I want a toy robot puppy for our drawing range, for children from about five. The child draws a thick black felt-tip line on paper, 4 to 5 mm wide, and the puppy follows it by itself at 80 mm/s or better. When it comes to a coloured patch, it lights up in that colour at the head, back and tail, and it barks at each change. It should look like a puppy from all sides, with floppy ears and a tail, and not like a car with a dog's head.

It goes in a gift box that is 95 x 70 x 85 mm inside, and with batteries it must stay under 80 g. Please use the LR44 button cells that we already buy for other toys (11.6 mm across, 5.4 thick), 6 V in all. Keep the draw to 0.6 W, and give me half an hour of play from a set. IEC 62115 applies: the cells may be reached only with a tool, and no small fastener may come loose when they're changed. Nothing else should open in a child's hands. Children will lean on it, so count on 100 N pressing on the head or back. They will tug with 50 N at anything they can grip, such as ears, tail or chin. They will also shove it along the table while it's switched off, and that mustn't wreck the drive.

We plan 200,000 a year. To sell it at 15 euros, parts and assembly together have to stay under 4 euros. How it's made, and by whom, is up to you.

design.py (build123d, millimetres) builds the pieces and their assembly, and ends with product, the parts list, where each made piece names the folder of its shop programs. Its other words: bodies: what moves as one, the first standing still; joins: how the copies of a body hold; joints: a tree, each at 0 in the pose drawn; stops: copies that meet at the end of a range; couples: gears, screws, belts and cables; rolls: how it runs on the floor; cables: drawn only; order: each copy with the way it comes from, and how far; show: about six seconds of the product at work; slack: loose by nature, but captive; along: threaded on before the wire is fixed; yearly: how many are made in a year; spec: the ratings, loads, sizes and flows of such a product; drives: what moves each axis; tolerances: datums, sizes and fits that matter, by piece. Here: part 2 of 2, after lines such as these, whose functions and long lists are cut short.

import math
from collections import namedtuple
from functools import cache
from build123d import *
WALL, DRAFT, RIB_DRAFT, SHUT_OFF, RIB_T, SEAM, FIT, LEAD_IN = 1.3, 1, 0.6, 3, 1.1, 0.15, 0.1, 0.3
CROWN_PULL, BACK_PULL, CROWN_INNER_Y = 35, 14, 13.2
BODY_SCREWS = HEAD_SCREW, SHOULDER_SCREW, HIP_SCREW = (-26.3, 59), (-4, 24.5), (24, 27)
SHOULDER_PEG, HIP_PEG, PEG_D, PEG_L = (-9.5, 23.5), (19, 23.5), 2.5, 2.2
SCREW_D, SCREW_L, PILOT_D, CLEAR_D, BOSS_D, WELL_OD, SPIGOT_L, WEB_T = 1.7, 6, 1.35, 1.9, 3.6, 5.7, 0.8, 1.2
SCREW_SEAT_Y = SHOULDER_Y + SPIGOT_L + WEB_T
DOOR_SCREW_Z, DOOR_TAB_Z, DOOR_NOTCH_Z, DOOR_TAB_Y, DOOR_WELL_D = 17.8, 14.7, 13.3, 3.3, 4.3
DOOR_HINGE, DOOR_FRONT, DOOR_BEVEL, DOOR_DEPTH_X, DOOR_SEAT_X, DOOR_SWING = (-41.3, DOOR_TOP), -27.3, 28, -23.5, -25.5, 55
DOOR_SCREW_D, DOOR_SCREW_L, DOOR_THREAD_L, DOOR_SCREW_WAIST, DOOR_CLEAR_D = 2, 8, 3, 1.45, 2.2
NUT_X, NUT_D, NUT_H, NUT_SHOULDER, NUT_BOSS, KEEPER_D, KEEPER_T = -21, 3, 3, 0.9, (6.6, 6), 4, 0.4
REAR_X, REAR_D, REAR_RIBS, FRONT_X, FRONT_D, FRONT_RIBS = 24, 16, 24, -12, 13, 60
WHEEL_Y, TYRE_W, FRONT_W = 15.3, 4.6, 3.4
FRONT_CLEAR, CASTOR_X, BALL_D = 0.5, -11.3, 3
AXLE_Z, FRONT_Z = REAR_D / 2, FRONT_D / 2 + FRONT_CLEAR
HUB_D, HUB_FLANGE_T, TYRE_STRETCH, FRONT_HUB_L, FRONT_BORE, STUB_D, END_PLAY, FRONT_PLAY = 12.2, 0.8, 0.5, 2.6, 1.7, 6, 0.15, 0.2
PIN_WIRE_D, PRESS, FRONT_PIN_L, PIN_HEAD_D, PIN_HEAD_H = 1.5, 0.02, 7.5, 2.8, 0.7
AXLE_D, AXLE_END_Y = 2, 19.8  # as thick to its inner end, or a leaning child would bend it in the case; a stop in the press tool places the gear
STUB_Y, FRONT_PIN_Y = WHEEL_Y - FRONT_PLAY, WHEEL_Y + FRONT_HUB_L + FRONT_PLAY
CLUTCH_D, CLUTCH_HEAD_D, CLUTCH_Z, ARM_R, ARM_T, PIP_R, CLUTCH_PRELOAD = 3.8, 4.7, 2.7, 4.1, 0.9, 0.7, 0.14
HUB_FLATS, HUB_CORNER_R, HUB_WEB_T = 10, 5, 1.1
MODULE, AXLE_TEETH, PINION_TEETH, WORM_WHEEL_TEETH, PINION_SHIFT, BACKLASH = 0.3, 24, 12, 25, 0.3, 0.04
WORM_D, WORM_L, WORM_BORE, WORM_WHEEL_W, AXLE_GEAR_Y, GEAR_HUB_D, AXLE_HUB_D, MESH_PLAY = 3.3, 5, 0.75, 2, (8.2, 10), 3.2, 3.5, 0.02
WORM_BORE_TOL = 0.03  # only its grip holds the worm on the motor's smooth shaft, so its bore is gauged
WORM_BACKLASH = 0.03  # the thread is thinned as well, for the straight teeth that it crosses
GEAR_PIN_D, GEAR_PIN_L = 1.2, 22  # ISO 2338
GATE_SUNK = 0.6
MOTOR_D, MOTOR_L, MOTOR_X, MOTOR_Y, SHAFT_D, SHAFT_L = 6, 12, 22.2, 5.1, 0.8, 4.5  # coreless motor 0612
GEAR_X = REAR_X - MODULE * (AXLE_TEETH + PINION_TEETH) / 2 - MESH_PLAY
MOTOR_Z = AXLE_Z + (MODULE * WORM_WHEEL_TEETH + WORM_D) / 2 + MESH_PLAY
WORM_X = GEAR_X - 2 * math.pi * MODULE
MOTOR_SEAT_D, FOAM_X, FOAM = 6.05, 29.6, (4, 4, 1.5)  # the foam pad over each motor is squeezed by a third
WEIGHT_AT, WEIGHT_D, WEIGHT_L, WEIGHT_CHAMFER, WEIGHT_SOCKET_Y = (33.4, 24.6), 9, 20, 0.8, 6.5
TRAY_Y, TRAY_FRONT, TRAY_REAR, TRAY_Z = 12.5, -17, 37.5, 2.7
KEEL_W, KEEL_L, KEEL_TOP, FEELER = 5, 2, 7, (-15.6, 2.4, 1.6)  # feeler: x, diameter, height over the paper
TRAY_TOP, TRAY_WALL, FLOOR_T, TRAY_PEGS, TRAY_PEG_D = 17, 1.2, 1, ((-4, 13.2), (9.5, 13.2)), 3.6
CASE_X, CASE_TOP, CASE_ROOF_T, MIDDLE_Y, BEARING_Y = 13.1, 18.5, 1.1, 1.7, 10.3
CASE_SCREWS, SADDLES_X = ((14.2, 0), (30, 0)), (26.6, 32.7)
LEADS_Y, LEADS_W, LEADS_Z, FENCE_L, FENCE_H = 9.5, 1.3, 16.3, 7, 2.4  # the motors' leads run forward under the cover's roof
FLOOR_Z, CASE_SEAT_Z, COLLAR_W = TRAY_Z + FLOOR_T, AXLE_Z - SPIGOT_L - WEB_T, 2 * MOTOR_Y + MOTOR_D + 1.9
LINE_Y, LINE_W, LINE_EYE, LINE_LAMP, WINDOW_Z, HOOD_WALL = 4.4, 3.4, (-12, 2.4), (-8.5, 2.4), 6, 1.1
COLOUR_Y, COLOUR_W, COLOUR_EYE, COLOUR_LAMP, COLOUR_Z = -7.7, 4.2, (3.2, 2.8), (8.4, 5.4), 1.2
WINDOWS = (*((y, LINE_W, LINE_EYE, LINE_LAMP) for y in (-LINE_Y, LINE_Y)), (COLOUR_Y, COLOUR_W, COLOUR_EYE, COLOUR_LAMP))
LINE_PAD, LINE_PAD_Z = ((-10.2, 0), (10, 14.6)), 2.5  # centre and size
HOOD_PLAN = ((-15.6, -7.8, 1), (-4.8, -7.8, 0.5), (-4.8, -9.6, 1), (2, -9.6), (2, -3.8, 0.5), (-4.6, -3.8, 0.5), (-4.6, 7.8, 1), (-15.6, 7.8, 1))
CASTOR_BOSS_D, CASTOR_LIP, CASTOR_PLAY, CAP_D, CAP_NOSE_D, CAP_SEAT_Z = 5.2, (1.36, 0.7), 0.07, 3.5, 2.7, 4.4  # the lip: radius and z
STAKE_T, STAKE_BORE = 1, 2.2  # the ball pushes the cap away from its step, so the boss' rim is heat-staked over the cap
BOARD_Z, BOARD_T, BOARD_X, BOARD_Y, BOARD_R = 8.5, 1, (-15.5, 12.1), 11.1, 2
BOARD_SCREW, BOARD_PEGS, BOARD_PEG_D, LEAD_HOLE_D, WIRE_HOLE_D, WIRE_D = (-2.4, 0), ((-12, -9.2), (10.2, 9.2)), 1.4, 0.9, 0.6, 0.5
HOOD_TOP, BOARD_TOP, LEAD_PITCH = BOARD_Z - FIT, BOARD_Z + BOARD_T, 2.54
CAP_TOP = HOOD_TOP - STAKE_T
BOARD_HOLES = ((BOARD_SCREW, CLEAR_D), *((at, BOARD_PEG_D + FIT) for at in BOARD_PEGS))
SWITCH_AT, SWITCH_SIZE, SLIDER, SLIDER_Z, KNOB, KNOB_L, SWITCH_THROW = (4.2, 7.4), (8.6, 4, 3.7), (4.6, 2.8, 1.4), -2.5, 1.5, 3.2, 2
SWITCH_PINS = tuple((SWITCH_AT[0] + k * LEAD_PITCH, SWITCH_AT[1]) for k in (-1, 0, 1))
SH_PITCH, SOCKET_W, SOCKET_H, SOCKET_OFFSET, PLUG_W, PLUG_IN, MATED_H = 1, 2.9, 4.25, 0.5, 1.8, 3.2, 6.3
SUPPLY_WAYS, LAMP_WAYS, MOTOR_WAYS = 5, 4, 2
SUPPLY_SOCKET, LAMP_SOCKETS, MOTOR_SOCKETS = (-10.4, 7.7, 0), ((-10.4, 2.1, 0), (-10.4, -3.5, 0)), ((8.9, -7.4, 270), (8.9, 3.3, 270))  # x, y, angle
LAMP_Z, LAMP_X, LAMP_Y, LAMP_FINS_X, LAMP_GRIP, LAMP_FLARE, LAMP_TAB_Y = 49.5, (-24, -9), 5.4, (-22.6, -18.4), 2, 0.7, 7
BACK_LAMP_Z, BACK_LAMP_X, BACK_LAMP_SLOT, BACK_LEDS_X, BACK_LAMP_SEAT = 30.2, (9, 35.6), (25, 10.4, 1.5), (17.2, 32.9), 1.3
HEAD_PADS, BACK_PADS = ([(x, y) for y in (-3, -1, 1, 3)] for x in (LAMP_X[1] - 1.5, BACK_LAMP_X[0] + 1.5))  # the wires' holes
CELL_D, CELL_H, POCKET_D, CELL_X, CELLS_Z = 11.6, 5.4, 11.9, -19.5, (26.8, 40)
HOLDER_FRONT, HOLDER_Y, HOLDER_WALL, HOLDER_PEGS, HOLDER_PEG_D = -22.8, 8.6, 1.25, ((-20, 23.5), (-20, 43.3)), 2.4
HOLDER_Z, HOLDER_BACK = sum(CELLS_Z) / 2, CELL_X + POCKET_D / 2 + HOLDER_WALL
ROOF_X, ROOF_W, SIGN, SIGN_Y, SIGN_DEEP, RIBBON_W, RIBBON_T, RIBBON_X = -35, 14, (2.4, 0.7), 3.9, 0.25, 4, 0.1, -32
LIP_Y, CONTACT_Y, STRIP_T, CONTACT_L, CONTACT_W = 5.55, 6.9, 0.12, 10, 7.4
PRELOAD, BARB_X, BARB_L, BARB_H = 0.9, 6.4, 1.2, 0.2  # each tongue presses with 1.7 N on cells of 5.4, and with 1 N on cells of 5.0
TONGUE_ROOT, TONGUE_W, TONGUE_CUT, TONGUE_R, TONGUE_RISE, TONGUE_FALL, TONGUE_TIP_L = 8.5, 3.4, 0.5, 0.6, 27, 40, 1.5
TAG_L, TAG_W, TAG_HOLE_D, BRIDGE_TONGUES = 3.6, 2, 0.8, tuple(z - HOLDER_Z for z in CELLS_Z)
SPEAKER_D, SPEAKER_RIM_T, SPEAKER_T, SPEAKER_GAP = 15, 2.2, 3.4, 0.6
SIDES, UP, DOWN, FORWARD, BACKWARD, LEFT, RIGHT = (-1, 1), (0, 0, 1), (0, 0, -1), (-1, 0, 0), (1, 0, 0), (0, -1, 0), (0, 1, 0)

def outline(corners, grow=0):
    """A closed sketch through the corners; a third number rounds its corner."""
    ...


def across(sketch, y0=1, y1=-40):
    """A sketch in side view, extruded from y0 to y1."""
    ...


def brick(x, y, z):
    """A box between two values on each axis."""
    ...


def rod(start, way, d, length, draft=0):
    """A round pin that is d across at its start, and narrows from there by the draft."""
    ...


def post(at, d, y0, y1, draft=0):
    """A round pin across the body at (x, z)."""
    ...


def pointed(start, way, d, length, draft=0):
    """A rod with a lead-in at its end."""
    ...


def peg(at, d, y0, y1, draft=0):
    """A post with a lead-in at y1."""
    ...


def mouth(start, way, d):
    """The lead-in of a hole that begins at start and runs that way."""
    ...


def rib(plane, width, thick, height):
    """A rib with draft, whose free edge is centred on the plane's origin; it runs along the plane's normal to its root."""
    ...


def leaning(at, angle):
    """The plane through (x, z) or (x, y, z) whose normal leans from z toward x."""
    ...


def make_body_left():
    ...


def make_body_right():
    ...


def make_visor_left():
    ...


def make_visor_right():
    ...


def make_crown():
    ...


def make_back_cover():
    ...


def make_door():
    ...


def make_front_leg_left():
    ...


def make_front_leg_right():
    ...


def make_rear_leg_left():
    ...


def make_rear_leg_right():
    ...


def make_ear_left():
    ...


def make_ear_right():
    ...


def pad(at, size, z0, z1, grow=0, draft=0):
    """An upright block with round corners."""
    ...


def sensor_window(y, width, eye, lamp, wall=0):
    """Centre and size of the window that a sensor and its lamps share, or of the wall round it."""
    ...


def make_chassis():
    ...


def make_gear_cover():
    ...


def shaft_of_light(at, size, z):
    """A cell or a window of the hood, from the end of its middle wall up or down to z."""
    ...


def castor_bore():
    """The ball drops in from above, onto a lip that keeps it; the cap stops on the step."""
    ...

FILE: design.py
def make_hood():
    with BuildPart() as part:
        # A plate lies on the chassis' floor; the sensors' towers and the castor's boss rise from it to the board
        extrude(Pos(0, 0, FLOOR_Z) * outline(HOOD_PLAN), amount=FLOOR_T)
        add([pad(*sensor_window(*cells, HOOD_WALL + FIT / 2), FLOOR_Z, HOOD_TOP, draft=RIB_DRAFT) for cells in WINDOWS])
        add(rod((CASTOR_X, 0, FLOOR_Z), UP, CASTOR_BOSS_D + 2 * FIT, HOOD_TOP - FLOOR_Z, RIB_DRAFT))
        add([pad(*sensor_window(*WINDOWS[-1], HOOD_WALL), FLOOR_Z, COLOUR_Z, draft=RIB_DRAFT), pad(*LINE_PAD, FLOOR_Z, LINE_PAD_Z)])
        # Keel, feeler and the castor's cup
        add(brick((TRAY_FRONT, TRAY_FRONT + KEEL_L), (-KEEL_W / 2, KEEL_W / 2), (LINE_PAD_Z, KEEL_TOP)))
        x, d, z = FEELER
        add(Pos(x, 0) * turned(((0, z), (d / 2 - 0.05, z, d / 2 - 0.3), (d / 2 + 0.05, FLOOR_Z), (0, FLOOR_Z))))
        add(Pos(CASTOR_X, 0) * turned(((0, CASTOR_LIP[1]), (CASTOR_BOSS_D / 2 - FIT / 2, CASTOR_LIP[1], 0.5), (CASTOR_BOSS_D / 2, LINE_PAD_Z), (0, LINE_PAD_Z))))
        add(castor_bore(), mode=Mode.SUBTRACT)
        add(rod((CASTOR_X, 0, CAP_TOP), UP, CAP_D, STAKE_T) - rod((CASTOR_X, 0, CAP_TOP), UP, STAKE_BORE, STAKE_T))  # the rim, as staked
        for y, width, *cells in WINDOWS:
            add([shaft_of_light((x, y), (length, width), BOARD_Z) for x, length in cells], mode=Mode.SUBTRACT)
            add(shaft_of_light(*sensor_window(y, width, *cells), 0), mode=Mode.SUBTRACT)
    return part.part


def make_castor_cap():
    """The greased ball runs on its nose, at z = 0; it is cored from above."""
    r, nose, step, top = CAP_D / 2, CAP_NOSE_D / 2, CAP_SEAT_Z - BALL_D, CAP_TOP - BALL_D
    with BuildPart() as part:
        add(turned(((0, 0), (nose - FIT, 0, 0.2), (nose, step), (r - 0.1, step), (r, step + LEAD_IN), (r, top), (0, top))))
        add(rod((0, 0, top), DOWN, CAP_D - 1.8, top - step, DRAFT), mode=Mode.SUBTRACT)
    return part.part


# ---------------------------------------------------------------- gears and wheels; their axis is z, pointing outward from the middle
def gear(teeth, shift=0, turn=0):
    """Involute teeth of 20 degrees; one points along x, before the turn."""
    pitch, pressure = MODULE * teeth / 2, math.radians(20)
    base, tip, root = pitch * math.cos(pressure), pitch + MODULE * (1 + shift), pitch - MODULE * (1.25 - shift)
    involute = lambda r: math.tan(angle := math.acos(min(base / r, 1))) - angle
    half = lambda r: (MODULE * (math.pi / 2 + 2 * shift * math.tan(pressure)) - BACKLASH) / 2 / pitch + involute(pitch) - involute(r)
    with BuildSketch() as sketch:
        with BuildLine():
            for k in range(teeth):
                at = lambda r, side, tooth=k: Vector(r, 0).rotate(Axis.Z, turn + 360 * tooth / teeth + side * math.degrees(half(r)))
                for side in SIDES:
                    ThreePointArc(at(root, side), at((root + 1.4 * tip) / 2.4, side), at(tip, side))
                Line(at(tip, -1), at(tip, 1))
                Line(at(root, 1), at(root, -1, k + 1))
        make_face()
    return sketch.face()


def make_axle_gear():
    with BuildPart() as part:
        extrude(Pos(0, 0, AXLE_GEAR_Y[0]) * gear(AXLE_TEETH, -PINION_SHIFT, 180 / AXLE_TEETH), amount=AXLE_GEAR_Y[1] - AXLE_GEAR_Y[0])
        add(rod((0, 0, BEARING_Y - END_PLAY), DOWN, AXLE_HUB_D, 3.4))
        Hole((AXLE_D - PRESS) / 2, 20)
    return part.part


def make_compound_gear():
    with BuildPart() as part:
        extrude(Pos(0, 0, MOTOR_Y) * gear(WORM_WHEEL_TEETH, 0, 90 + 180 / WORM_WHEEL_TEETH), amount=WORM_WHEEL_W / 2, both=True)
        extrude(Pos(0, 0, MOTOR_Y) * gear(PINION_TEETH, PINION_SHIFT), amount=BEARING_Y - END_PLAY - MOTOR_Y)
        add(rod((0, 0, MIDDLE_Y + END_PLAY), UP, GEAR_HUB_D, MOTOR_Y - MIDDLE_Y - END_PLAY))
        Hole(GEAR_PIN_D / 2 + 0.04, 20)
        add(brick((0, 2), (-2, 2), (0, MIDDLE_Y + END_PLAY + GATE_SUNK)), mode=Mode.SUBTRACT)  # the gate lies below the thrust face
    return part.part


def make_worm():
    """One start, right-handed; a thread's crest lies on x at z = 0. The motor's shaft bottoms in its bore."""
    lead, tip, root = math.pi * MODULE, WORM_D / 2 + 0.9 * MODULE, WORM_D / 2 - 1.2 * MODULE
    half = lambda r: lead / 4 + WORM_BACKLASH / 2 + (r - WORM_D / 2) * math.tan(math.radians(20))
    with BuildPart() as groove:
        with BuildSketch(Plane.XZ):
            Polygon((root, -half(root)), (tip + 0.1, -half(tip + 0.1)), (tip + 0.1, half(tip + 0.1)), (root, half(root)), align=None)
        sweep(path=Edge.make_helix(lead, lead, WORM_D / 2), is_frenet=True)
    with BuildPart() as part:
        Cylinder(tip, WORM_L, rotation=(0, 0, 50), align=(Align.CENTER, Align.CENTER, Align.MIN))
        for turn in range(-2, 6):
            add(Pos(0, 0, (turn + 0.5) * lead) * groove.part, mode=Mode.SUBTRACT)
        add([rod((0, 0, MOTOR_X - SHAFT_L - WORM_X), UP, WORM_BORE, WORM_L), mouth((0, 0, WORM_L), DOWN, WORM_BORE)], mode=Mode.SUBTRACT)
    return part.part


def ribbed(d, count, deep, share):
    """A wheel's outline with cross ribs, each of which takes that share of its pitch."""
    at = lambda r, k: Vector(r, 0).rotate(Axis.Z, 360 * k / count - 90)
    with BuildSketch() as sketch:
        with BuildLine():
            for k in range(count):
                ThreePointArc(at(d / 2, k - share / 2), at(d / 2, k), at(d / 2, k + share / 2))
                Polyline(at(d / 2, k + share / 2), at(d / 2 - deep, k + share / 2 + 0.12), at(d / 2 - deep, k + 0.88 - share / 2), at(d / 2, k + 1 - share / 2))
        make_face()
    return sketch.face()


def turned(corners):
    """A solid of revolution about z, from the corners (radius, z) of its section."""
    return Solid.revolve(Plane.XZ * outline(corners), 360, Axis.Z)


def make_tyre():
    with BuildPart() as part:
        extrude(ribbed(REAR_D, REAR_RIBS, 0.6, 0.5), amount=TYRE_W)
        Hole((HUB_D - TYRE_STRETCH) / 2, 20)  # stretched over the hub
    return part.part


def make_hub():
    """z = 0 is the tyre's inner face; the sleeve reaches in to the chassis, and the rim has the clutch's flats inside."""
    sleeve, rim, top = TRAY_Y + 2 * END_PLAY - WHEEL_Y, HUB_D / 2, TYRE_W + HUB_FLANGE_T
    bore = CLUTCH_D / 2 + FIT / 2
    boss = bore + 1.05
    with BuildPart() as part:
        add(turned(((0, sleeve), (boss - 0.05, sleeve), (boss, 0, 0.3), (rim - 0.08, 0, 0.4), (rim, TYRE_W), (rim + 0.6, TYRE_W), (rim + 0.6, top), (0, top))))
        with BuildSketch(Plane.XY.offset(top)):
            RegularPolygon(HUB_CORNER_R, HUB_FLATS)
        extrude(amount=HUB_WEB_T - top, taper=RIB_DRAFT, mode=Mode.SUBTRACT)
        chamfer(part.faces().sort_by(Axis.Z)[-1].inner_wires()[0].edges(), LEAD_IN)
        add(rod((0, 0, HUB_WEB_T), UP, 2 * boss, CLUTCH_Z - FIT - HUB_WEB_T, RIB_DRAFT))
        Hole(bore, 20)
    return part.part


def make_clutch():
    """Pressed on the axle until that bottoms in it. Its head keeps the hub on, and the pips of its arms are drawn into the hub's corners by the preload."""
    sleeve, top = TRAY_Y + END_PLAY - WHEEL_Y, TYRE_W + HUB_FLANGE_T
    seated = HUB_CORNER_R - PIP_R / math.cos(math.pi / HUB_FLATS)
    with BuildPart() as part:
        with BuildSketch(Plane.XY.offset(CLUTCH_Z)):
            SlotArc(Edge.make_circle(ARM_R, start_angle=0, end_angle=180), ARM_T)
            Rectangle(RIB_T, ARM_R, align=(Align.CENTER, Align.MIN))
            Circle(CLUTCH_HEAD_D / 2)
            with GridLocations(2 * (seated + CLUTCH_PRELOAD), 0, 2, 1):
                Circle(PIP_R)
        extrude(amount=top - CLUTCH_Z)
        add(pointed((0, 0, CLUTCH_Z), DOWN, CLUTCH_D, CLUTCH_Z - sleeve))
        add([rod((0, 0, AXLE_END_Y - WHEEL_Y), DOWN, AXLE_D - 2 * PRESS, 10), rod((0, 0, sleeve), UP, AXLE_D + 2 * FIT, LEAD_IN, 30)], mode=Mode.SUBTRACT)
    return part.part


def make_front_wheel():
    with BuildPart() as part:
        extrude(ribbed(FRONT_D, FRONT_RIBS, 0.2, 0.5), amount=FRONT_W)
        rim = FRONT_D / 2 - 1.4  # dished toward the paw
        add(turned(((0, FRONT_HUB_L), (1.9, FRONT_HUB_L), (2, 1.2, 0.3), (rim - 0.1, 1.2, 0.3), (rim, FRONT_W), (0, FRONT_W))), mode=Mode.SUBTRACT)
        Hole(FRONT_BORE / 2, 20)
    return part.part


def axle_profile():
    """The corners (radius, z) of a rear axle; z counts from the middle of the toy, where the two axles' tips meet when the wheels are pressed on."""
    r = AXLE_D / 2
    return ((0, END_PLAY), (r - 0.15, END_PLAY), (r, END_PLAY + LEAD_IN), (r, AXLE_END_Y - 0.4), (r - 0.2, AXLE_END_Y), (0, AXLE_END_Y))


def make_axle():
    with BuildPart() as part:
        add(turned(axle_profile()))
    return part.part


def make_front_pin():
    """The head bears on z = 0, and the shank points to -z."""
    r, head = PIN_WIRE_D / 2, PIN_HEAD_D / 2
    with BuildPart() as part:
        add(turned(((0, -FRONT_PIN_L), (r - 0.2, -FRONT_PIN_L), (r, 0.4 - FRONT_PIN_L), (r, 0), (head, 0, 0.15), (head, PIN_HEAD_H, 0.3), (0, PIN_HEAD_H))))
    return part.part


def make_weight():
    with BuildPart() as part:
        Cylinder(WEIGHT_D / 2, WEIGHT_L)
        chamfer(part.edges().filter_by(GeomType.CIRCLE), WEIGHT_CHAMFER)
    return part.part


# ---------------------------------------------------------------- cell holder and contacts
def holder_section(grow):
    """The side view of the cells' room, or of the wall round it."""
    low, high, back = CELLS_Z[0] - POCKET_D / 2 - grow, CELLS_Z[1] + POCKET_D / 2 + grow, CELL_X + POCKET_D / 2 + grow
    r, flare = POCKET_D / 2 + grow - 0.2, 0 if grow else 0.12
    return outline(((HOLDER_FRONT, low - flare), (back, low, r), (back, high, r), (HOLDER_FRONT, high + flare)))


def holder_block(grow, y):
    """The cells' room, or the wall round it, to y on each side; the sides have draft."""
    with BuildPart() as part:
        with BuildSketch(Plane.YZ.offset(HOLDER_FRONT)), Locations((0, HOLDER_Z)):
            Rectangle(2 * y, 40)
        extrude(amount=12, taper=RIB_DRAFT)
        add(across(holder_section(grow), 10, -10), mode=Mode.INTERSECT)
    return part.solid()


def make_holder():
    part_x, seat_x, floor_x = HOLDER_PEGS[0][0], HOLDER_BACK + SPEAKER_GAP, CELL_X + POCKET_D / 2
    with BuildPart() as part:
        add(holder_block(HOLDER_WALL, HOLDER_Y))
        # Cheeks round the contacts' backs, and the roof that shuts the head off
        cheek, tall = HOLDER_Y - LIP_Y - 0.3, CELLS_Z[1] - CELLS_Z[0] + CONTACT_W + 2 * RIB_T
        add([rib(Plane((seat_x, side * (LIP_Y + cheek / 2 + FIT), HOLDER_Z), x_dir=UP, z_dir=FORWARD), tall, cheek, seat_x - CELL_X - 2) for side in SIDES])
        add(rib(Plane((ROOF_X, 0, CELLS_Z[1] + (POCKET_D + HOLDER_WALL + FIT) / 2), x_dir=RIGHT, z_dir=BACKWARD), ROOF_W, 0.9, HOLDER_FRONT - ROOF_X))
        # Ring seat of the speaker
        back, root = (seat_x, 0, HOLDER_Z), (HOLDER_BACK - 1, 0, HOLDER_Z)
        add([rod(root, BACKWARD, SPEAKER_D + 2.4, 1 + SPEAKER_GAP + 2, DRAFT) & brick((-20, 0), (-5, 5), (0, 50)), rod(root, BACKWARD, SPEAKER_D + 0.4, 1 + SPEAKER_GAP)])
        add([rod(back, BACKWARD, SPEAKER_D + FIT, 3), rod(back, FORWARD, SPEAKER_D - 2, SPEAKER_GAP)], mode=Mode.SUBTRACT)
        # Boss of the door's nut; the drawn-back screw swings in through its open underside
        for x in (DOOR_SEAT_X, NUT_X + NUT_H):
            with BuildSketch(Plane.YZ.offset(part_x)), Locations((0, DOOR_SCREW_Z)):
                Rectangle(*NUT_BOSS)
            extrude(amount=x - part_x, taper=RIB_DRAFT)
        shoulder = (NUT_X - NUT_SHOULDER, 0, DOOR_SCREW_Z)
        with BuildSketch(Plane.YZ.offset(shoulder[0])), Locations((0, DOOR_SCREW_Z - 2)):
            SlotCenterToCenter(4, KEEPER_D + 2 * FIT, rotation=90)
        extrude(amount=DOOR_SEAT_X - shoulder[0], taper=-RIB_DRAFT, mode=Mode.SUBTRACT)
        add([rod((NUT_X, 0, DOOR_SCREW_Z), BACKWARD, NUT_D, NUT_H), rod(shoulder, BACKWARD, DOOR_CLEAR_D, 2), mouth(shoulder, BACKWARD, DOOR_CLEAR_D)], mode=Mode.SUBTRACT)
        # Two cradles for the cells, with the ribbon's way and the sound's slot between them, and the signs of the cells' poles
        cusps = [brick((CELL_X + 3.3, 0), (side * (RIBBON_W / 2 + 0.3), side * 9), CELLS_Z) - [post((CELL_X, z), POCKET_D - 0.1, -10, 10) for z in CELLS_Z] for side in SIDES]
        add(holder_block(0, LIP_Y) - cusps, mode=Mode.SUBTRACT)
        add(brick((CELL_X, HOLDER_BACK + 0.3), (-4, 4), (HOLDER_Z - 0.8, HOLDER_Z + 0.8)), mode=Mode.SUBTRACT)
        with BuildSketch(Plane.YZ.offset(floor_x + SIGN_DEEP)):
            with Locations([(side * SIGN_Y, z) for side in SIDES for z in CELLS_Z]):
                Rectangle(*SIGN)
            with Locations([(-side * SIGN_Y, z) for side, z in zip(SIDES, CELLS_Z)]):
                Rectangle(*SIGN, rotation=90)
        extrude(amount=-1, mode=Mode.SUBTRACT)
        # T-slots: the bridge on the left, the two terminals on the right
        for side, (low, high) in ((-1, CELLS_Z), (1, CELLS_Z[:1] * 2), (1, CELLS_Z[1:] * 2)):
            for y, thick, short, deep in ((CONTACT_Y + STRIP_T / 2, STRIP_T + 0.09, -0.06, CONTACT_L), (CONTACT_Y - 0.9, 1.8, 2.1, TONGUE_ROOT + 0.2)):
                end = Plane((HOLDER_FRONT + deep, side * y, (low + high) / 2), x_dir=UP, z_dir=FORWARD)
                add(rib(end, high - low + CONTACT_W - short, thick, deep), mode=Mode.SUBTRACT)
        add([rib(Plane((seat_x + FIT, CONTACT_Y - 0.4, z), x_dir=UP, z_dir=FORWARD), TAG_W + 2 * FIT, 1.3, 3) for z in CELLS_Z], mode=Mode.SUBTRACT)
        add([peg(at, HOLDER_PEG_D, side * (HOLDER_Y - 0.5), side * (HOLDER_Y + PEG_L)) for at in HOLDER_PEGS for side in SIDES])
    return part.part


def make_ribbon():
    """Glued to the holder's floor, it lies behind both pairs of cells, and pulls them out by its end under the roof."""
    r = (POCKET_D - RIBBON_T) / 2
    with BuildPart() as part:
        with BuildSketch(Plane.XZ):
            with BuildLine() as way:
                FilletPolyline((HOLDER_FRONT, CELLS_Z[0] - r), (CELL_X + r, CELLS_Z[0] - r), (CELL_X + r, CELLS_Z[1] + r), (RIBBON_X, CELLS_Z[1] + r), radius=r)
            SlotArc(way.wire(), RIBBON_T)
        extrude(amount=RIBBON_W / 2, both=True)
    return part.part


def tongue_length():
    """The tongue's straight part, so that its free crest lies past the cell's face by the preload."""
    rise = math.radians(TONGUE_RISE)
    return (CONTACT_Y - CELL_H + PRELOAD - (2 * TONGUE_R + STRIP_T) * (1 - math.cos(rise))) / math.sin(rise)


def barb(y):
    """The corners of a barb on the strip's edge at y; it bites into the slot's end."""
    return [(BARB_X, y), (BARB_X, y + math.copysign(BARB_H, y)), (BARB_X + BARB_L, y)]


def contact(centres, tag):
    """A spring strip on z = 0, its front edge at x = 0, with a lanced tongue at each centre (y); the tongues rise toward the cells."""
    span = centres[-1] - centres[0]
    with BuildPart() as part:
        with BuildSketch():
            RectangleRounded(CONTACT_L, span + CONTACT_W, 0.4, align=(Align.MIN, Align.CENTER))
            add([outline(tuple(barb(side * (span + CONTACT_W) / 2))) for side in SIDES])
            if tag:
                with Locations((CONTACT_L - 1, 0)):
                    RectangleRounded(TAG_L + 1, TAG_W, 0.6, align=(Align.MIN, Align.CENTER))
                with Locations((CONTACT_L + TAG_L - TAG_W / 2, 0)):
                    Circle(TAG_HOLE_D / 2, mode=Mode.SUBTRACT)
            with Locations([(TONGUE_ROOT, y) for y in centres]):
                Rectangle(CONTACT_L, TONGUE_W + 2 * TONGUE_CUT, align=(Align.MAX, Align.CENTER), mode=Mode.SUBTRACT)
        extrude(amount=STRIP_T)
        for y in centres:
            root = Plane((TONGUE_ROOT, y, STRIP_T / 2), x_dir=LEFT, z_dir=FORWARD)
            for angle, length in ((TONGUE_RISE, tongue_length()), (-TONGUE_RISE - TONGUE_FALL, TONGUE_TIP_L)):
                bend = Axis(root.origin + root.y_dir * math.copysign(TONGUE_R + STRIP_T / 2, angle), RIGHT if angle > 0 else LEFT)
                section = root * Face.make_rect(TONGUE_W, STRIP_T)
                revolve(section, bend, abs(angle))
                root = Plane(section.rotate(bend, abs(angle)).center(), x_dir=LEFT, z_dir=root.z_dir.rotate(Axis.Y, angle))
                extrude(root * Face.make_rect(TONGUE_W, STRIP_T), amount=length)
                root = root.offset(length)
    return part.part


def make_terminal():
    return contact((0,), True)


def make_bridge():
    return contact(BRIDGE_TONGUES, False)


# ---------------------------------------------------------------- boards, bare
def make_main_board():
    with BuildPart() as part:
        with BuildSketch():
            with Locations((sum(BOARD_X) / 2, 0)):
                RectangleRounded(BOARD_X[1] - BOARD_X[0], 2 * BOARD_Y, BOARD_R)
            for at, d in BOARD_HOLES + tuple((at, LEAD_HOLE_D) for at in SWITCH_PINS):
                with Locations(at):
                    Circle(d / 2, mode=Mode.SUBTRACT)
        extrude(amount=BOARD_T)
    return part.part


def make_lamp_board():
    with BuildPart() as part:
        with BuildSketch() as sketch:
            with Locations((sum(LAMP_X) / 2, 0)):
                Rectangle(LAMP_X[1] - LAMP_X[0], 2 * LAMP_Y)
            with Locations((sum(LAMP_FINS_X) / 2, 0)):  # two tabs lie between the body's fins
                Rectangle(LAMP_FINS_X[1] - LAMP_FINS_X[0] - 1.4, 2 * LAMP_TAB_Y)
            fillet(sketch.vertices(), 0.5)
        extrude(amount=BOARD_T)
    return part.part


def make_back_lamp_board():
    with BuildPart() as part:
        with BuildSketch():
            with Locations((sum(BACK_LAMP_X) / 2, 0)):
                RectangleRounded(BACK_LAMP_X[1] - BACK_LAMP_X[0], 2 * LAMP_Y, 1)
            with Locations((BACK_LAMP_SLOT[0], 0)):
                SlotOverall(*BACK_LAMP_SLOT[1:], mode=Mode.SUBTRACT)
        extrude(amount=BOARD_T)
    return part.part

# ---------------------------------------------------------------- bought parts
def make_motor():
    """Coreless motor 0612: the shaft points along +z from the front face."""
    with BuildPart() as part:
        Cylinder(MOTOR_D / 2, MOTOR_L, align=(Align.CENTER, Align.CENTER, Align.MAX))
        chamfer(part.edges().filter_by(GeomType.CIRCLE), 0.2)
        Hole(SHAFT_D / 2 + 0.02, MOTOR_L - 1.5)
    return part.part


def make_motor_shaft():
    with BuildPart() as part:
        add(rod((0, 0, SHAFT_L), DOWN, SHAFT_D, SHAFT_L + MOTOR_L - 1.6))
    return part.part


def make_motor_pad():
    """Self-adhesive foam, as it is before it is squeezed; it hangs under z = 0."""
    with BuildPart() as part:
        Box(*FOAM, align=(Align.CENTER, Align.CENTER, Align.MAX))
    return part.part


def make_cell():
    """LR44: the can (plus) stands on z = 0, the cap (minus) is on top."""
    with BuildPart() as part:
        r = CELL_D / 2
        add(turned(((0, 0), (r, 0, 0.3), (r, CELL_H - 0.4, 0.5), (r - 1.1, CELL_H - 0.4), (r - 1.3, CELL_H), (0, CELL_H))))
    return part.part


def make_speaker():
    """The diaphragm's side lies on z = 0."""
    with BuildPart() as part:
        r = SPEAKER_D / 2
        add(turned(((0, 0.4), (r - 1.2, 0.4), (r - 1, 0), (r, 0), (r, SPEAKER_RIM_T), (4, SPEAKER_RIM_T), (4, SPEAKER_T, 0.3), (0, SPEAKER_T))))
    return part.part


def make_switch():
    """The body hangs under z = 0, and its three pins go up through the board."""
    with BuildPart() as part:
        Box(*SWITCH_SIZE, align=(Align.CENTER, Align.CENTER, Align.MAX))
        for size, z in (((SLIDER[0] + SWITCH_THROW, SLIDER[1] + FIT, SLIDER[2] + FIT), SLIDER_Z), ((KNOB + SWITCH_THROW + FIT, KNOB + FIT, 2), -SWITCH_SIZE[2])):
            with Locations((0, 0, z)):
                Box(*size, mode=Mode.SUBTRACT)
        with GridLocations(LEAD_PITCH, 0, 3, 1):
            Box(0.6, 0.4, BOARD_T + 1, align=(Align.CENTER, Align.CENTER, Align.MIN))
    return part.part


def make_switch_slider():
    with BuildPart() as part:
        with Locations((0, 0, SLIDER_Z)):
            Box(*SLIDER)
            Box(KNOB, KNOB, SWITCH_SIZE[2] + SLIDER_Z + KNOB_L, align=(Align.CENTER, Align.CENTER, Align.MAX))
    return part.part


def plug_nose(ways, z0, z1, grip=0):
    """The part of a JST SH plug that enters its socket; two ribs on one side key it."""
    length = (ways + 1) * SH_PITCH
    with BuildPart() as part:
        with BuildSketch(Plane.XY.offset(z0)):
            with Locations((0, SOCKET_OFFSET)):
                Rectangle(length + grip, PLUG_W + grip)
            with Locations((0, SOCKET_OFFSET + PLUG_W / 2)), GridLocations(length - 0.5, 0, 2, 1):
                Rectangle(0.5, 0.5)
        extrude(amount=z1 - z0)
    return part.solid()


def socket(ways):
    """JST SH, top entry: it stands on z = 0, with its solder tails toward -y."""
    with BuildPart() as part:
        with Locations((0, SOCKET_OFFSET)):
            Box((ways + 2) * SH_PITCH, SOCKET_W, SOCKET_H, align=(Align.CENTER, Align.CENTER, Align.MIN))
        with Locations((0, SOCKET_OFFSET - SOCKET_W / 2)), GridLocations(SH_PITCH, 0, ways, 1):
            Box(0.25, 0.7, 0.25, align=(Align.CENTER, Align.MAX, Align.MIN))
        add(plug_nose(ways, SOCKET_H - PLUG_IN, SOCKET_H), mode=Mode.SUBTRACT)
    return part.part


def plug(ways):
    """JST SH, as it sits in its socket, where friction holds it."""
    with BuildPart() as part:
        add(plug_nose(ways, SOCKET_H - PLUG_IN, SOCKET_H, PRESS))
        with Locations((0, SOCKET_OFFSET, SOCKET_H)):
            Box((ways + 2) * SH_PITCH, SOCKET_W - FIT, MATED_H - SOCKET_H, align=(Align.CENTER, Align.CENTER, Align.MIN))
    return part.part


def make_supply_socket():
    return socket(SUPPLY_WAYS)


def make_supply_plug():
    return plug(SUPPLY_WAYS)


def make_lamp_socket():
    return socket(LAMP_WAYS)


def make_lamp_plug():
    return plug(LAMP_WAYS)


def make_motor_socket():
    return socket(MOTOR_WAYS)


def make_motor_plug():
    return plug(MOTOR_WAYS)


def make_ball():
    with BuildPart() as part:
        Sphere(BALL_D / 2)
    return part.part


def pan_screw(d, length, head_d, head_h, point):
    with BuildPart() as part:
        add(turned(((0, -length), (d / 2 - point[0], -length), (d / 2, point[1] - length), (d / 2, 0), (head_d / 2, 0), (head_d / 2, head_h, 0.7), (0, head_h))))
        with BuildSketch(Plane.XY.offset(head_h)):
            Rectangle(d * 1.05, 0.4)
            Rectangle(0.4, d * 1.05)
        extrude(amount=-0.9, mode=Mode.SUBTRACT)
    return part.part


def make_screw():
    return pan_screw(SCREW_D, SCREW_L, 3.2, 1.4, (0.7, 1.36))


def make_door_screw():
    """A captive screw: between head and thread it is turned down below the thread's root."""
    waist = DOOR_SCREW_L - DOOR_THREAD_L
    with BuildPart() as part:
        add(pan_screw(DOOR_SCREW_D, DOOR_SCREW_L, 4, 1.6, (0.25, 0.25)))
        add(rod((0, 0, 0), DOWN, DOOR_SCREW_D, waist) - rod((0, 0, 0), DOWN, DOOR_SCREW_WAIST, waist), mode=Mode.SUBTRACT)
    return part.part


def make_nut():
    with BuildPart() as part:
        Cylinder(NUT_D / 2, NUT_H, align=(Align.CENTER, Align.CENTER, Align.MAX))
        Hole(DOOR_SCREW_D / 2, 2 * NUT_H)
    return part.part


def make_keeper():
    """A washer that is tapped M2: the door's screw is run through it, and it then lies loose on the waist."""
    with BuildPart() as part:
        Cylinder(KEEPER_D / 2, KEEPER_T, align=(Align.CENTER, Align.CENTER, Align.MIN))
        Hole(DOOR_SCREW_D / 2, 2)
    return part.part


def make_gear_pin():
    with BuildPart() as part:
        Cylinder(GEAR_PIN_D / 2, GEAR_PIN_L, align=(Align.CENTER, Align.CENTER, Align.MIN))
        chamfer(part.edges().filter_by(GeomType.CIRCLE), 0.12)
    return part.part


# ---------------------------------------------------------------- assembly
def outward(side, x, y, z):
    """A place on the left (-1) or right (1), y from the middle, with the piece's z pointing outward."""
    return Pos(x, side * y, z) * Rot(0, 0, 90 + 90 * side) * Rot(90, 0, 0)


def on_board(x, y, angle):
    return Pos(x, y, BOARD_TOP) * Rot(Z=angle)


if __name__ == "__main__":
    screw, cell, motor, shaft, worm, terminal = make_screw(), make_cell(), make_motor(), make_motor_shaft(), make_worm(), make_terminal()
    compound_gear, axle_gear, axle, hub, tyre = make_compound_gear(), make_axle_gear(), make_axle(), make_hub(), make_tyre()
    front_wheel, front_pin, clutch, motor_pad = make_front_wheel(), make_front_pin(), make_clutch(), make_motor_pad()
    lamp_socket, lamp_plug, motor_socket, motor_plug = make_lamp_socket(), make_lamp_plug(), make_motor_socket(), make_motor_plug()
    assembly = Compound(children=[
        Location() * make_chassis(),  # Chassis-1
        Location() * make_gear_cover(),  # Gear cover-1
        Location() * make_hood(),  # Sensor hood-1
        Location() * make_body_left(),  # Left body-1
        Location() * make_body_right(),  # Right body-1
        Location() * make_crown(),  # Crown-1
        Location() * make_back_cover(),  # Back cover-1
        Location() * make_door(),  # Cell door-1
        Location() * make_visor_left(),  # Left visor-1
        Location() * make_visor_right(),  # Right visor-1
        Location() * make_ear_left(),  # Left ear-1
        Location() * make_ear_right(),  # Right ear-1
        Location() * make_front_leg_left(),  # Left front leg-1
        Location() * make_front_leg_right(),  # Right front leg-1
        Location() * make_rear_leg_left(),  # Left rear leg-1
        Location() * make_rear_leg_right(),  # Right rear leg-1
        *[Pos(MOTOR_X, side * MOTOR_Y, MOTOR_Z) * Rot(0, -90, 0) * motor for side in SIDES],  # Motor
        *[Pos(MOTOR_X, side * MOTOR_Y, MOTOR_Z) * Rot(0, -90, 0) * shaft for side in SIDES],  # Motor shaft
        *[Pos(WORM_X, side * MOTOR_Y, MOTOR_Z) * Rot(0, 90, 0) * worm for side in SIDES],  # Worm
        *[Pos(FOAM_X, side * MOTOR_Y, CASE_TOP - CASE_ROOF_T) * motor_pad for side in SIDES],  # Motor pad
        outward(-1, WEIGHT_AT[0], 0, WEIGHT_AT[1]) * make_weight(),  # Traction weight-1
        outward(-1, GEAR_X, -GEAR_PIN_L / 2, AXLE_Z) * make_gear_pin(),  # Gear pin-1
        *[outward(side, GEAR_X, 0, AXLE_Z) * compound_gear for side in SIDES],  # Compound gear
        *[outward(side, REAR_X, 0, AXLE_Z) * axle_gear for side in SIDES],  # Axle gear
        *[outward(side, REAR_X, 0, AXLE_Z) * axle for side in SIDES],  # Axle
        *[outward(side, REAR_X, WHEEL_Y, AXLE_Z) * clutch for side in SIDES],  # Clutch
        *[outward(side, REAR_X, WHEEL_Y, AXLE_Z) * hub for side in SIDES],  # Hub
        *[outward(side, REAR_X, WHEEL_Y, AXLE_Z) * tyre for side in SIDES],  # Tyre
        *[outward(side, FRONT_X, WHEEL_Y, FRONT_Z) * front_wheel for side in SIDES],  # Front wheel
        *[outward(side, FRONT_X, FRONT_PIN_Y, FRONT_Z) * front_pin for side in SIDES],  # Front pin
        Pos(CASTOR_X, 0, BALL_D / 2) * make_ball(),  # Castor ball-1
        Pos(CASTOR_X, 0, BALL_D) * make_castor_cap(),  # Castor cap-1
        Pos(0, 0, BOARD_Z) * make_main_board(),  # Main board-1
        Pos(0, 0, LAMP_Z) * make_lamp_board(),  # Lamp board-1
        Pos(0, 0, BACK_LAMP_Z) * make_back_lamp_board(),  # Back lamp board-1
        Pos(*SWITCH_AT, BOARD_Z) * make_switch(),  # Switch-1
        Pos(SWITCH_AT[0] - SWITCH_THROW / 2, SWITCH_AT[1], BOARD_Z) * make_switch_slider(),  # Switch slider-1
        on_board(*SUPPLY_SOCKET) * make_supply_socket(),  # Supply socket-1
        on_board(*SUPPLY_SOCKET) * make_supply_plug(),  # Supply plug-1
        *[on_board(*at) * lamp_socket for at in LAMP_SOCKETS],  # Lamp socket
        *[on_board(*at) * lamp_plug for at in LAMP_SOCKETS],  # Lamp plug
        *[on_board(*at) * motor_socket for at in MOTOR_SOCKETS],  # Motor socket
        *[on_board(*at) * motor_plug for at in MOTOR_SOCKETS],  # Motor plug
        Location() * make_holder(),  # Cell holder-1
        Location() * make_ribbon(),  # Pull ribbon-1
        *[outward(-1, HOLDER_FRONT, -CONTACT_Y - STRIP_T, z) * terminal for z in CELLS_Z],  # Terminal
        Pos(HOLDER_FRONT, -CONTACT_Y - STRIP_T, HOLDER_Z) * Rot(-90, 0, 0) * make_bridge(),  # Bridge-1
        *[outward(side, CELL_X, y, z) * cell for side, z in zip(SIDES, CELLS_Z) for y in (-CELL_H, 0)],  # Cell
        Pos(HOLDER_BACK + SPEAKER_GAP, 0, HOLDER_Z) * Rot(0, 90, 0) * make_speaker(),  # Speaker-1
        Pos(NUT_X + NUT_H, 0, DOOR_SCREW_Z) * Rot(0, 90, 0) * make_nut(),  # Door nut-1
        Pos(DOOR_SEAT_X, 0, DOOR_SCREW_Z) * Rot(0, 90, 0) * make_keeper(),  # Keeper-1
        Pos(DOOR_SEAT_X - WEB_T, 0, DOOR_SCREW_Z) * Rot(0, -90, 0) * make_door_screw(),  # Door screw-1
        *[outward(1, x, SCREW_SEAT_Y, z) * screw for x, z in BODY_SCREWS],  # Body screw
        *[Pos(*at, CASE_SEAT_Z) * Rot(180, 0, 0) * screw for at in CASE_SCREWS],  # Case screw
        Pos(*BOARD_SCREW, BOARD_TOP) * screw,  # Board screw-1
    ])

WHITE, MILKY, BLACK, NATURAL = "#f4f4f2 plastic", "#e9e8f0 plastic", "#161618 plastic", "#ece6d2 plastic"
HANDS = (("left", 1, -1), ("right", 2, 1))  # name, copy number, side
SOCKETS = ["Supply socket-1", "Lamp socket-1", "Lamp socket-2", "Motor socket-1", "Motor socket-2"]
PLUGS = [copy.replace("socket", "plug") for copy in SOCKETS]
MOTOR = "coreless DC motor 0612, 6 V, 60 ohm, 0.15 W at the shaft"  # button cells need this fine winding, which the motor's maker winds to order
CONNECTORS = (("Supply", SUPPLY_WAYS), ("Lamp", LAMP_WAYS), ("Motor", MOTOR_WAYS))
LAMP_WIRES = ("white", "red", "green", "blue")


def made(folder, material, finish, **more):
    return {"folder": folder, "material": material, "finish": finish, **more}


def put(copies, way, travel, **more):
    return {"put": copies.split(", "), "from": way, "travel": travel, **more}


def wire(colour, *through):
    """32 AWG stranded wire through (point, direction) pairs."""
    return {"d": WIRE_D, "finish": f"{colour} plastic", "through": [["frame", at, way] for at, way in through]}


def in_plug(at, ways, pin):
    """Where a wire leaves that pin of its plug."""
    return tuple(round(v, 2) for v in (on_board(*at) * Pos((pin - (ways + 1) / 2) * SH_PITCH, SOCKET_OFFSET, MATED_H)).position), UP


def slack(y):
    """A loop over the main board, from under the shoulder screw back to it, so that a lead can be plugged in beside the open body."""
    return ((-5, y, 17.2), (1, 0, -0.2)), ((2, y, 15.5), BACKWARD), ((4.3, y, 17.8), UP), ((2, y, 20), FORWARD), ((-5.5, y, 20.4), (-1, 0, 0.2))


def motor_lead(side, pin):
    """From the motor's back round its collar, forward behind the fence, and out through the slot to the plug."""
    end, z, y = MOTOR_X + MOTOR_L, LEADS_Z - 1.1 + 0.6 * pin, side * LEADS_Y
    plug_at, way = in_plug(MOTOR_SOCKETS[side > 0], MOTOR_WAYS, pin)
    return (((end, side * (MOTOR_Y - 0.4), z - 1.8), (1, 0.3 * side, 0.2)), ((end + 1.3, side * 7, z - 0.8), (-0.1, side, 0.3)), ((end - 1.5, side * 8.7, z), (-1, 0.3 * side, 0)),
            ((REAR_X + 4, y, z), FORWARD), ((CASE_X - 0.2, y, z), FORWARD), ((CASE_X - 2, (y + plug_at[1]) / 2, z + 2.6), (-0.6, -side, 0.3)), (plug_at, DOWN))


TAG_X, TAG_Y, SPEAKER_X = HOLDER_FRONT + CONTACT_L + TAG_L - TAG_W / 2, CONTACT_Y + STRIP_T, HOLDER_BACK + SPEAKER_GAP + SPEAKER_RIM_T
product = {
    "name": "Line-following toy robot puppy",
    "yearly": 200000,
    "pieces": {
        "Left body": made("body_left", "ABS", WHITE),
        "Right body": made("body_right", "ABS", WHITE),
        # Crown and back cover are of a light-diffusing grade of ABS
        "Crown": made("crown", "ABS", MILKY),
        "Back cover": made("back_cover", "ABS", MILKY),
        "Cell door": made("door", "ABS", WHITE),
        "Left visor": made("visor_left", "ABS", BLACK),
        "Right visor": made("visor_right", "ABS", BLACK),
        "Left ear": made("ear_left", "ABS", BLACK),
        "Right ear": made("ear_right", "ABS", BLACK),
        "Left front leg": made("front_leg_left", "ABS", WHITE),
        "Right front leg": made("front_leg_right", "ABS", WHITE),
        "Left rear leg": made("rear_leg_left", "ABS", WHITE),
        "Right rear leg": made("rear_leg_right", "ABS", WHITE),
        "Chassis": made("chassis", "ABS", WHITE),
        "Gear cover": made("gear_cover", "ABS", WHITE),
        "Sensor hood": made("hood", "ABS", BLACK, set=True),
        "Cell holder": made("holder", "ABS", WHITE),
        "Worm": made("worm", "acetal (POM)", NATURAL),
        "Compound gear": made("compound_gear", "PA6", NATURAL),
        "Axle gear": made("axle_gear", "acetal (POM)", NATURAL),
        "Hub": made("hub", "ABS", BLACK),
        "Clutch": made("clutch", "acetal (POM)", BLACK, flexible=True),
        "Castor cap": made("castor_cap", "acetal (POM)", BLACK),
        "Tyre": made("tyre", "TPE", "black rubber"),
        "Front wheel": made("front_wheel", "acetal (POM)", BLACK),
        "Axle": made("axle", "bolt steel 23MnB4", "nickel"),
        "Traction weight": made("weight", "cold-heading steel C10C", "zinc steel"),
        "Front pin": made("front_pin", "cold-heading steel C10C", "nickel"),
        "Terminal": made("terminal", "stainless spring steel 301", "nickel", flexible=True),
        "Bridge": made("bridge", "stainless spring steel 301", "nickel", flexible=True),
        "Main board": made("main_board", "FR4", "green"),
        "Lamp board": made("lamp_board", "FR4", "white"),
        "Back lamp board": made("back_lamp_board", "FR4", "white"),
        "Motor": {"bought": MOTOR, "finish": "nickel", "material": "steel", "grams": 1.5},
        "Motor shaft": {"bought": MOTOR, "finish": "steel", "material": "steel", "grams": 0.06},
        "Motor pad": {"bought": "self-adhesive EVA foam pad 4 x 4 x 1.5", "finish": "black rubber", "material": "foam", "grams": 0.01},
        "Cell": {"bought": "LR44 alkaline button cell 1.5 V 120 mAh", "finish": "nickel", "material": "steel", "grams": 2},
        "Speaker": {"bought": "speaker 15 mm 32 ohm 0.5 W", "finish": "zinc steel", "material": "steel", "grams": 1.4},
        "Switch": {"bought": "slide switch SS12D00 50 V 0.3 A", "finish": "nickel", "material": "steel", "grams": 0.25},
        "Switch slider": {"bought": "slide switch SS12D00 50 V 0.3 A", "finish": "black plastic", "material": "acetal (POM)", "grams": 0.05},
        **{f"{name} socket": {"bought": f"socket JST SH BM0{ways}B-SRSS-TB, 50 V 1 A", "finish": NATURAL, "material": "PA6", "grams": 0.08} for name, ways in CONNECTORS},
        **{f"{name} plug": {"bought": f"plug JST SH SHR-0{ways}V-S, 50 V 1 A", "finish": WHITE, "material": "PBT-GF30", "grams": 0.05} for name, ways in CONNECTORS},
        "Pull ribbon": {"bought": "polyester ribbon 4 x 0.1, 48 long", "finish": "red fabric", "material": "fabric", "grams": 0.02},
        "Castor ball": {"bought": "BALL 3", "finish": "blackened steel"},
        "Gear pin": {"bought": "ISO2338 1.2x22"},
        "Body screw": {"bought": "TAPPING 1.7x6"},
        "Case screw": {"bought": "TAPPING 1.7x6"},
        "Board screw": {"bought": "TAPPING 1.7x6"},
        "Door screw": {"bought": "captive pan head screw M2 x 8, cross recess, 3 of thread", "finish": "zinc steel", "material": "steel", "grams": 0.22,
                       "threads": [{"male": True, "d": DOOR_SCREW_D, "pitch": 0.4, "from": [0, 0, DOOR_THREAD_L - DOOR_SCREW_L], "to": [0, 0, -DOOR_SCREW_L]}]},
        "Door nut": {"bought": "INSERT M2x3"},
        "Keeper": {"bought": "threaded retaining washer for M2 captive screws", "finish": "zinc steel", "material": "steel", "grams": 0.03,
                   "threads": [{"male": False, "d": DOOR_SCREW_D, "pitch": 0.4, "from": [0, 0, 0], "to": [0, 0, KEEPER_T]}]},
    },
    "bodies": {
        "frame": ["Chassis-1"],
        **{f"{hand} rear wheel": [f"{piece}-{n}" for piece in ("Axle", "Axle gear", "Clutch", "Hub", "Tyre")] for hand, n, side in HANDS},
        **{f"{hand} compound gear": [f"Compound gear-{n}"] for hand, n, side in HANDS},
        **{f"{hand} rotor": [f"Motor shaft-{n}", f"Worm-{n}"] for hand, n, side in HANDS},
        **{f"{hand} front wheel": [f"Front wheel-{n}"] for hand, n, side in HANDS},
        "castor": ["Castor ball-1"],
        "slider": ["Switch slider-1"],
    },
    # Glue between ABS pieces is solvent cement. After the run test, legs and visor are cemented over the body's screws: a child opens nothing.
    "joins": [
        *([f"{piece}-{n}", f"{on}-{n}", "press"] for n in (1, 2) for piece, on in (("Worm", "Motor shaft"), ("Axle gear", "Axle"), ("Clutch", "Axle"), ("Tyre", "Hub"))),
        *([f"Clutch-{n}", f"Hub-{n}", "clamp"] for n in (1, 2)),
        *([f"Front pin-{n}", "Chassis-1", "press"] for n in (1, 2)),
        *([f"{hand} {piece}-1", f"{hand} body-1", "glue"] for hand in ("Left", "Right") for piece in ("front leg", "rear leg", "visor")),
        *([f"{hand} ear-1", "Crown-1", "glue"] for hand in ("Left", "Right")),
        *([copy, "Cell holder-1", "press"] for copy in ("Terminal-1", "Terminal-2", "Bridge-1", "Door nut-1")),
        *([f"Motor pad-{n}", "Gear cover-1", "glue"] for n in (1, 2)),
        *([copy, "Cell holder-1", "glue"] for copy in ("Speaker-1", "Pull ribbon-1")),
        ["Sensor hood-1", "Chassis-1", "glue"], ["Castor cap-1", "Sensor hood-1", "press"], ["Sensor hood-1", "Castor cap-1", "stake"],
        ["Traction weight-1", "Left body-1", "glue"], ["Back lamp board-1", "Back cover-1", "glue"],
        *([copy, "Main board-1", "solder"] for copy in ["Switch-1", *SOCKETS]),
        *([*pair, "press"] for pair in zip(PLUGS, SOCKETS)),
    ],
    "tolerances": {"Worm": {"features": [{"at": (0, 0, WORM_L / 2), "d": WORM_BORE, "size": [-WORM_BORE_TOL, WORM_BORE_TOL]}]}},
    "joints": [
        *({"name": f"{hand} {body}", "type": "hinge", "on": "frame", "moves": f"{hand} {body}", "at": at, "axis": axis} for hand, n, side in HANDS for body, at, axis in (
            ("rear wheel", (REAR_X, side * WHEEL_Y, AXLE_Z), LEFT), ("compound gear", (GEAR_X, side * MOTOR_Y, AXLE_Z), LEFT),
            ("rotor", (MOTOR_X, side * MOTOR_Y, MOTOR_Z), BACKWARD), ("front wheel", (FRONT_X, side * WHEEL_Y, FRONT_Z), LEFT))),
        {"name": "castor", "type": "ball", "on": "frame", "moves": "castor", "at": (CASTOR_X, 0, BALL_D / 2), "axis": LEFT, "slack": True},
        {"name": "switch", "type": "slide", "on": "frame", "moves": "slider", "at": (*SWITCH_AT, BOARD_Z + SLIDER_Z), "axis": BACKWARD, "range": [0, SWITCH_THROW]},
    ],
    "stops": [{"joint": "switch", "at": at, "between": ["Switch slider-1", "Switch-1"]} for at in (0, SWITCH_THROW)],
    "couples": [
        *({"follows": f"{hand} compound gear", "drive": f"{hand} rear wheel", "ratio": -AXLE_TEETH / PINION_TEETH, "between": [f"Compound gear-{n}", f"Axle gear-{n}"]} for hand, n, side in HANDS),
        *({"follows": f"{hand} rotor", "drive": f"{hand} compound gear", "ratio": WORM_WHEEL_TEETH, "between": [f"Worm-{n}", f"Compound gear-{n}"]} for hand, n, side in HANDS),
    ],
    # A motor gives 0.15 mN m at stall on sagging cells, and the greased gears pass a third of 50 times that. The speed is set by pulsing.
    "drives": [{"joint": f"{hand} rear wheel", "by": [f"Motor-{n}", f"Motor shaft-{n}"], "rated": 0.001, "peak": 0.0025, "speed": 720, "brake": False} for hand, n, side in HANDS],
    "rolls": {"along": FORWARD, "wheels": [[f"{hand} rear wheel", f"Tyre-{n}"] for hand, n, side in HANDS]},
    # Supply: four LR44 in series, 6 V behind about 20 ohm (32 when half used), by the supply plug, a resettable fuse and the slide switch, which is the stop.
    # VM, through D1: 5.7 V unloaded, 4.4 V in a run at 65 mA, and 3 V with both motors stalled in a bark. A stiff 5.7 V would give 0.29 A: each motor
    # 93 mA (Q1, Q2; its plug, blue on plus, as both turn anticlockwise), the speaker 42 (Q3; two yellow wires in the supply plug), two colours of the
    # three lamps 42 (Q7 to Q9; the two lamp plugs, which may change places), and the logic 23.
    # 3.3 V, from U2 behind a diode and a store of its own: the controller, which runs down to 1.7 V, reads VM and eases the motors below 3.5 V; the three
    # sensors; and their infrared and colour LEDs, which it blinks in turn to take daylight off. No wire crosses a joint.
    "cables": [
        wire("red", in_plug(SUPPLY_SOCKET, SUPPLY_WAYS, 1), *slack(9.4), ((-8.4, 8.8, 23.5), (-0.4, -0.2, 1)), ((TAG_X, TAG_Y, CELLS_Z[0]), (-1, -1, 1))),
        wire("black", in_plug(SUPPLY_SOCKET, SUPPLY_WAYS, 2), *slack(8.7), ((-8, 9.8, 24), UP), ((-8.8, 8.2, 33), UP), ((TAG_X, TAG_Y, CELLS_Z[1]), (-0.5, -0.5, 1))),
        *(wire("yellow", in_plug(SUPPLY_SOCKET, SUPPLY_WAYS, pin), *slack(y + 4.5), ((-8.1, y + 1.5, 24), (0, -0.4, 1)), ((SPEAKER_X, y, HOLDER_Z - 5.2), (-1, 0, 0.8)))
          for pin, y in ((4, 3.5), (5, 2.5))),
        *(wire(colour, *motor_lead(side, pin)) for side in SIDES for pin, colour in enumerate(("blue", "red"), 1)),
        *(wire(colour, in_plug(LAMP_SOCKETS[0], LAMP_WAYS, pin), *slack(1 + 0.6 * pin)[:3], ((0.5, y, 25), (-0.4, 0, 1)), ((-6.9, y, 36), (-0.2, 0, 1)),
               ((-7.6, y, 40.8), (-0.3, 0, 1)), ((-9.8, y, 44.6), (-0.4, 0, 1)), ((x, y, LAMP_Z), UP)) for pin, (colour, (x, y)) in enumerate(zip(LAMP_WIRES, HEAD_PADS), 1)),
        *(wire(colour, in_plug(LAMP_SOCKETS[1], LAMP_WAYS, pin), *slack(0.6 * pin - 4.5)[:3], ((1.5, y - 2, 21.5), UP), ((7, y, 25), (1, 0, 0.3)), ((x, y, BACK_LAMP_Z), UP))
          for pin, (colour, (x, y)) in enumerate(zip(LAMP_WIRES, BACK_PADS), 1)),
    ],
    "order": [
        # The gear case is built upside down in its cover, without the wheels, so that everything lies still and all comes from one side.
        put("Gear cover-1", DOWN, 20), put("Motor pad-1, Motor pad-2", DOWN, 15),
        # The motor's maker presses the worm on while the shaft's rear end can still be backed.
        *(step for hand, n, side in HANDS for step in (
            {"group": f"{hand} motor", "steps": [put(f"Motor-{n}, Motor shaft-{n}", UP, 20), put(f"Worm-{n}", FORWARD, 10)]}, put(f"@{hand} motor", DOWN, 20))),
        {"group": "gear shaft", "steps": [put("Gear pin-1", UP, 20), put("Compound gear-1", LEFT, 15), put("Compound gear-2", RIGHT, 15)]},
        put("@gear shaft", DOWN, 20),
        *(step for hand, n, side in HANDS for step in (
            {"group": f"{hand} axle", "steps": [put(f"Axle-{n}", UP, 20), put(f"Axle gear-{n}", (0, -side, 0), 15)]},
            put(f"@{hand} axle", (1, 0, -2), 20, turn={"at": (REAR_X - MODULE * AXLE_TEETH / 2, 0, AXLE_Z), "axis": RIGHT, "angle": 14}))),  # it rolls into mesh
        put("Chassis-1", DOWN, 20), put("Case screw-1, Case screw-2", DOWN, 15),
        *(step for hand, n, side in HANDS for step in (
            {"group": f"{hand} wheel", "steps": [put(f"Hub-{n}", UP, 20), put(f"Tyre-{n}", (0, -side, 0), 12), put(f"Clutch-{n}", (0, side, 0), 12)]},
            put(f"@{hand} wheel", (0, side, 0), 15))),
        {"group": "hood", "steps": [put("Sensor hood-1", UP, 20), put("Castor ball-1", UP, 15), put("Castor cap-1", UP, 15)]}, put("@hood", UP, 20),
        {"group": "board", "steps": [put("Main board-1", UP, 20), put(", ".join(SOCKETS), UP, 10), put("Switch-1, Switch slider-1", DOWN, 10)]},
        put("@board", UP, 20), put("Board screw-1", UP, 20),
        # The leads are soldered to holder, speaker and lamp boards on the bench, and are plugged in while the sockets lie open.
        {"group": "holder", "steps": [put("Cell holder-1", UP, 20), put("Terminal-1, Terminal-2, Bridge-1", FORWARD, 28), put("Door nut-1", BACKWARD, 15),
                                      put("Speaker-1", BACKWARD, 10), put("Pull ribbon-1", FORWARD, 25)]},
        {"group": "back", "steps": [put("Back cover-1", UP, 20), put("Back lamp board-1", tuple(-leaning(HIP_SCREW, BACK_PULL).z_dir), 12)]},
        put(", ".join(PLUGS), UP, 15),
        put("Left body-1", LEFT, 45), put("@holder", RIGHT, 35), put("Lamp board-1", RIGHT, 25), put("Traction weight-1", RIGHT, 35), put("@back", RIGHT, 40),
        {"put": ["Crown-1"], "path": [(0, 3.2, 0), (15, 0, 30)]},
        put("Right body-1", RIGHT, 45), put("Body screw-1, Body screw-2, Body screw-3", RIGHT, 30),
        *(put(f"Front {piece}-{n}", (0, side, 0), 15) for hand, n, side in HANDS for piece in ("wheel", "pin")),
        *(put(f"Cell-{n}", FORWARD, 30) for n in (1, 2, 3, 4)),
        # The screw is run through door and keeper beforehand, and is drawn back while the door is hooked in and swung shut
        put("Keeper-1", FORWARD, 15), put("Cell door-1", DOWN, 45, turn={"at": (DOOR_HINGE[0], 0, DOOR_HINGE[1]), "axis": RIGHT, "angle": DOOR_SWING}),
        put("Door screw-1", FORWARD, 20),
        put("Left visor-1, Left front leg-1, Left rear leg-1, Left ear-1", LEFT, 20), put("Right visor-1, Right front leg-1, Right rear leg-1, Right ear-1", RIGHT, 20),
    ],
    "show": [
        {"move": {"switch": SWITCH_THROW}, "seconds": 0.6}, {"light": True, "seconds": 0.6},
        {"move": {"roll": 150}, "seconds": 2}, {"light": True, "seconds": 0.6}, {"move": {"roll": 300}, "seconds": 2},
    ],
    "spec": {"size": [85, 60, 73], "grams": 65, "volts": 6, "watts": 0.6, "run_hours": 0.5},
}
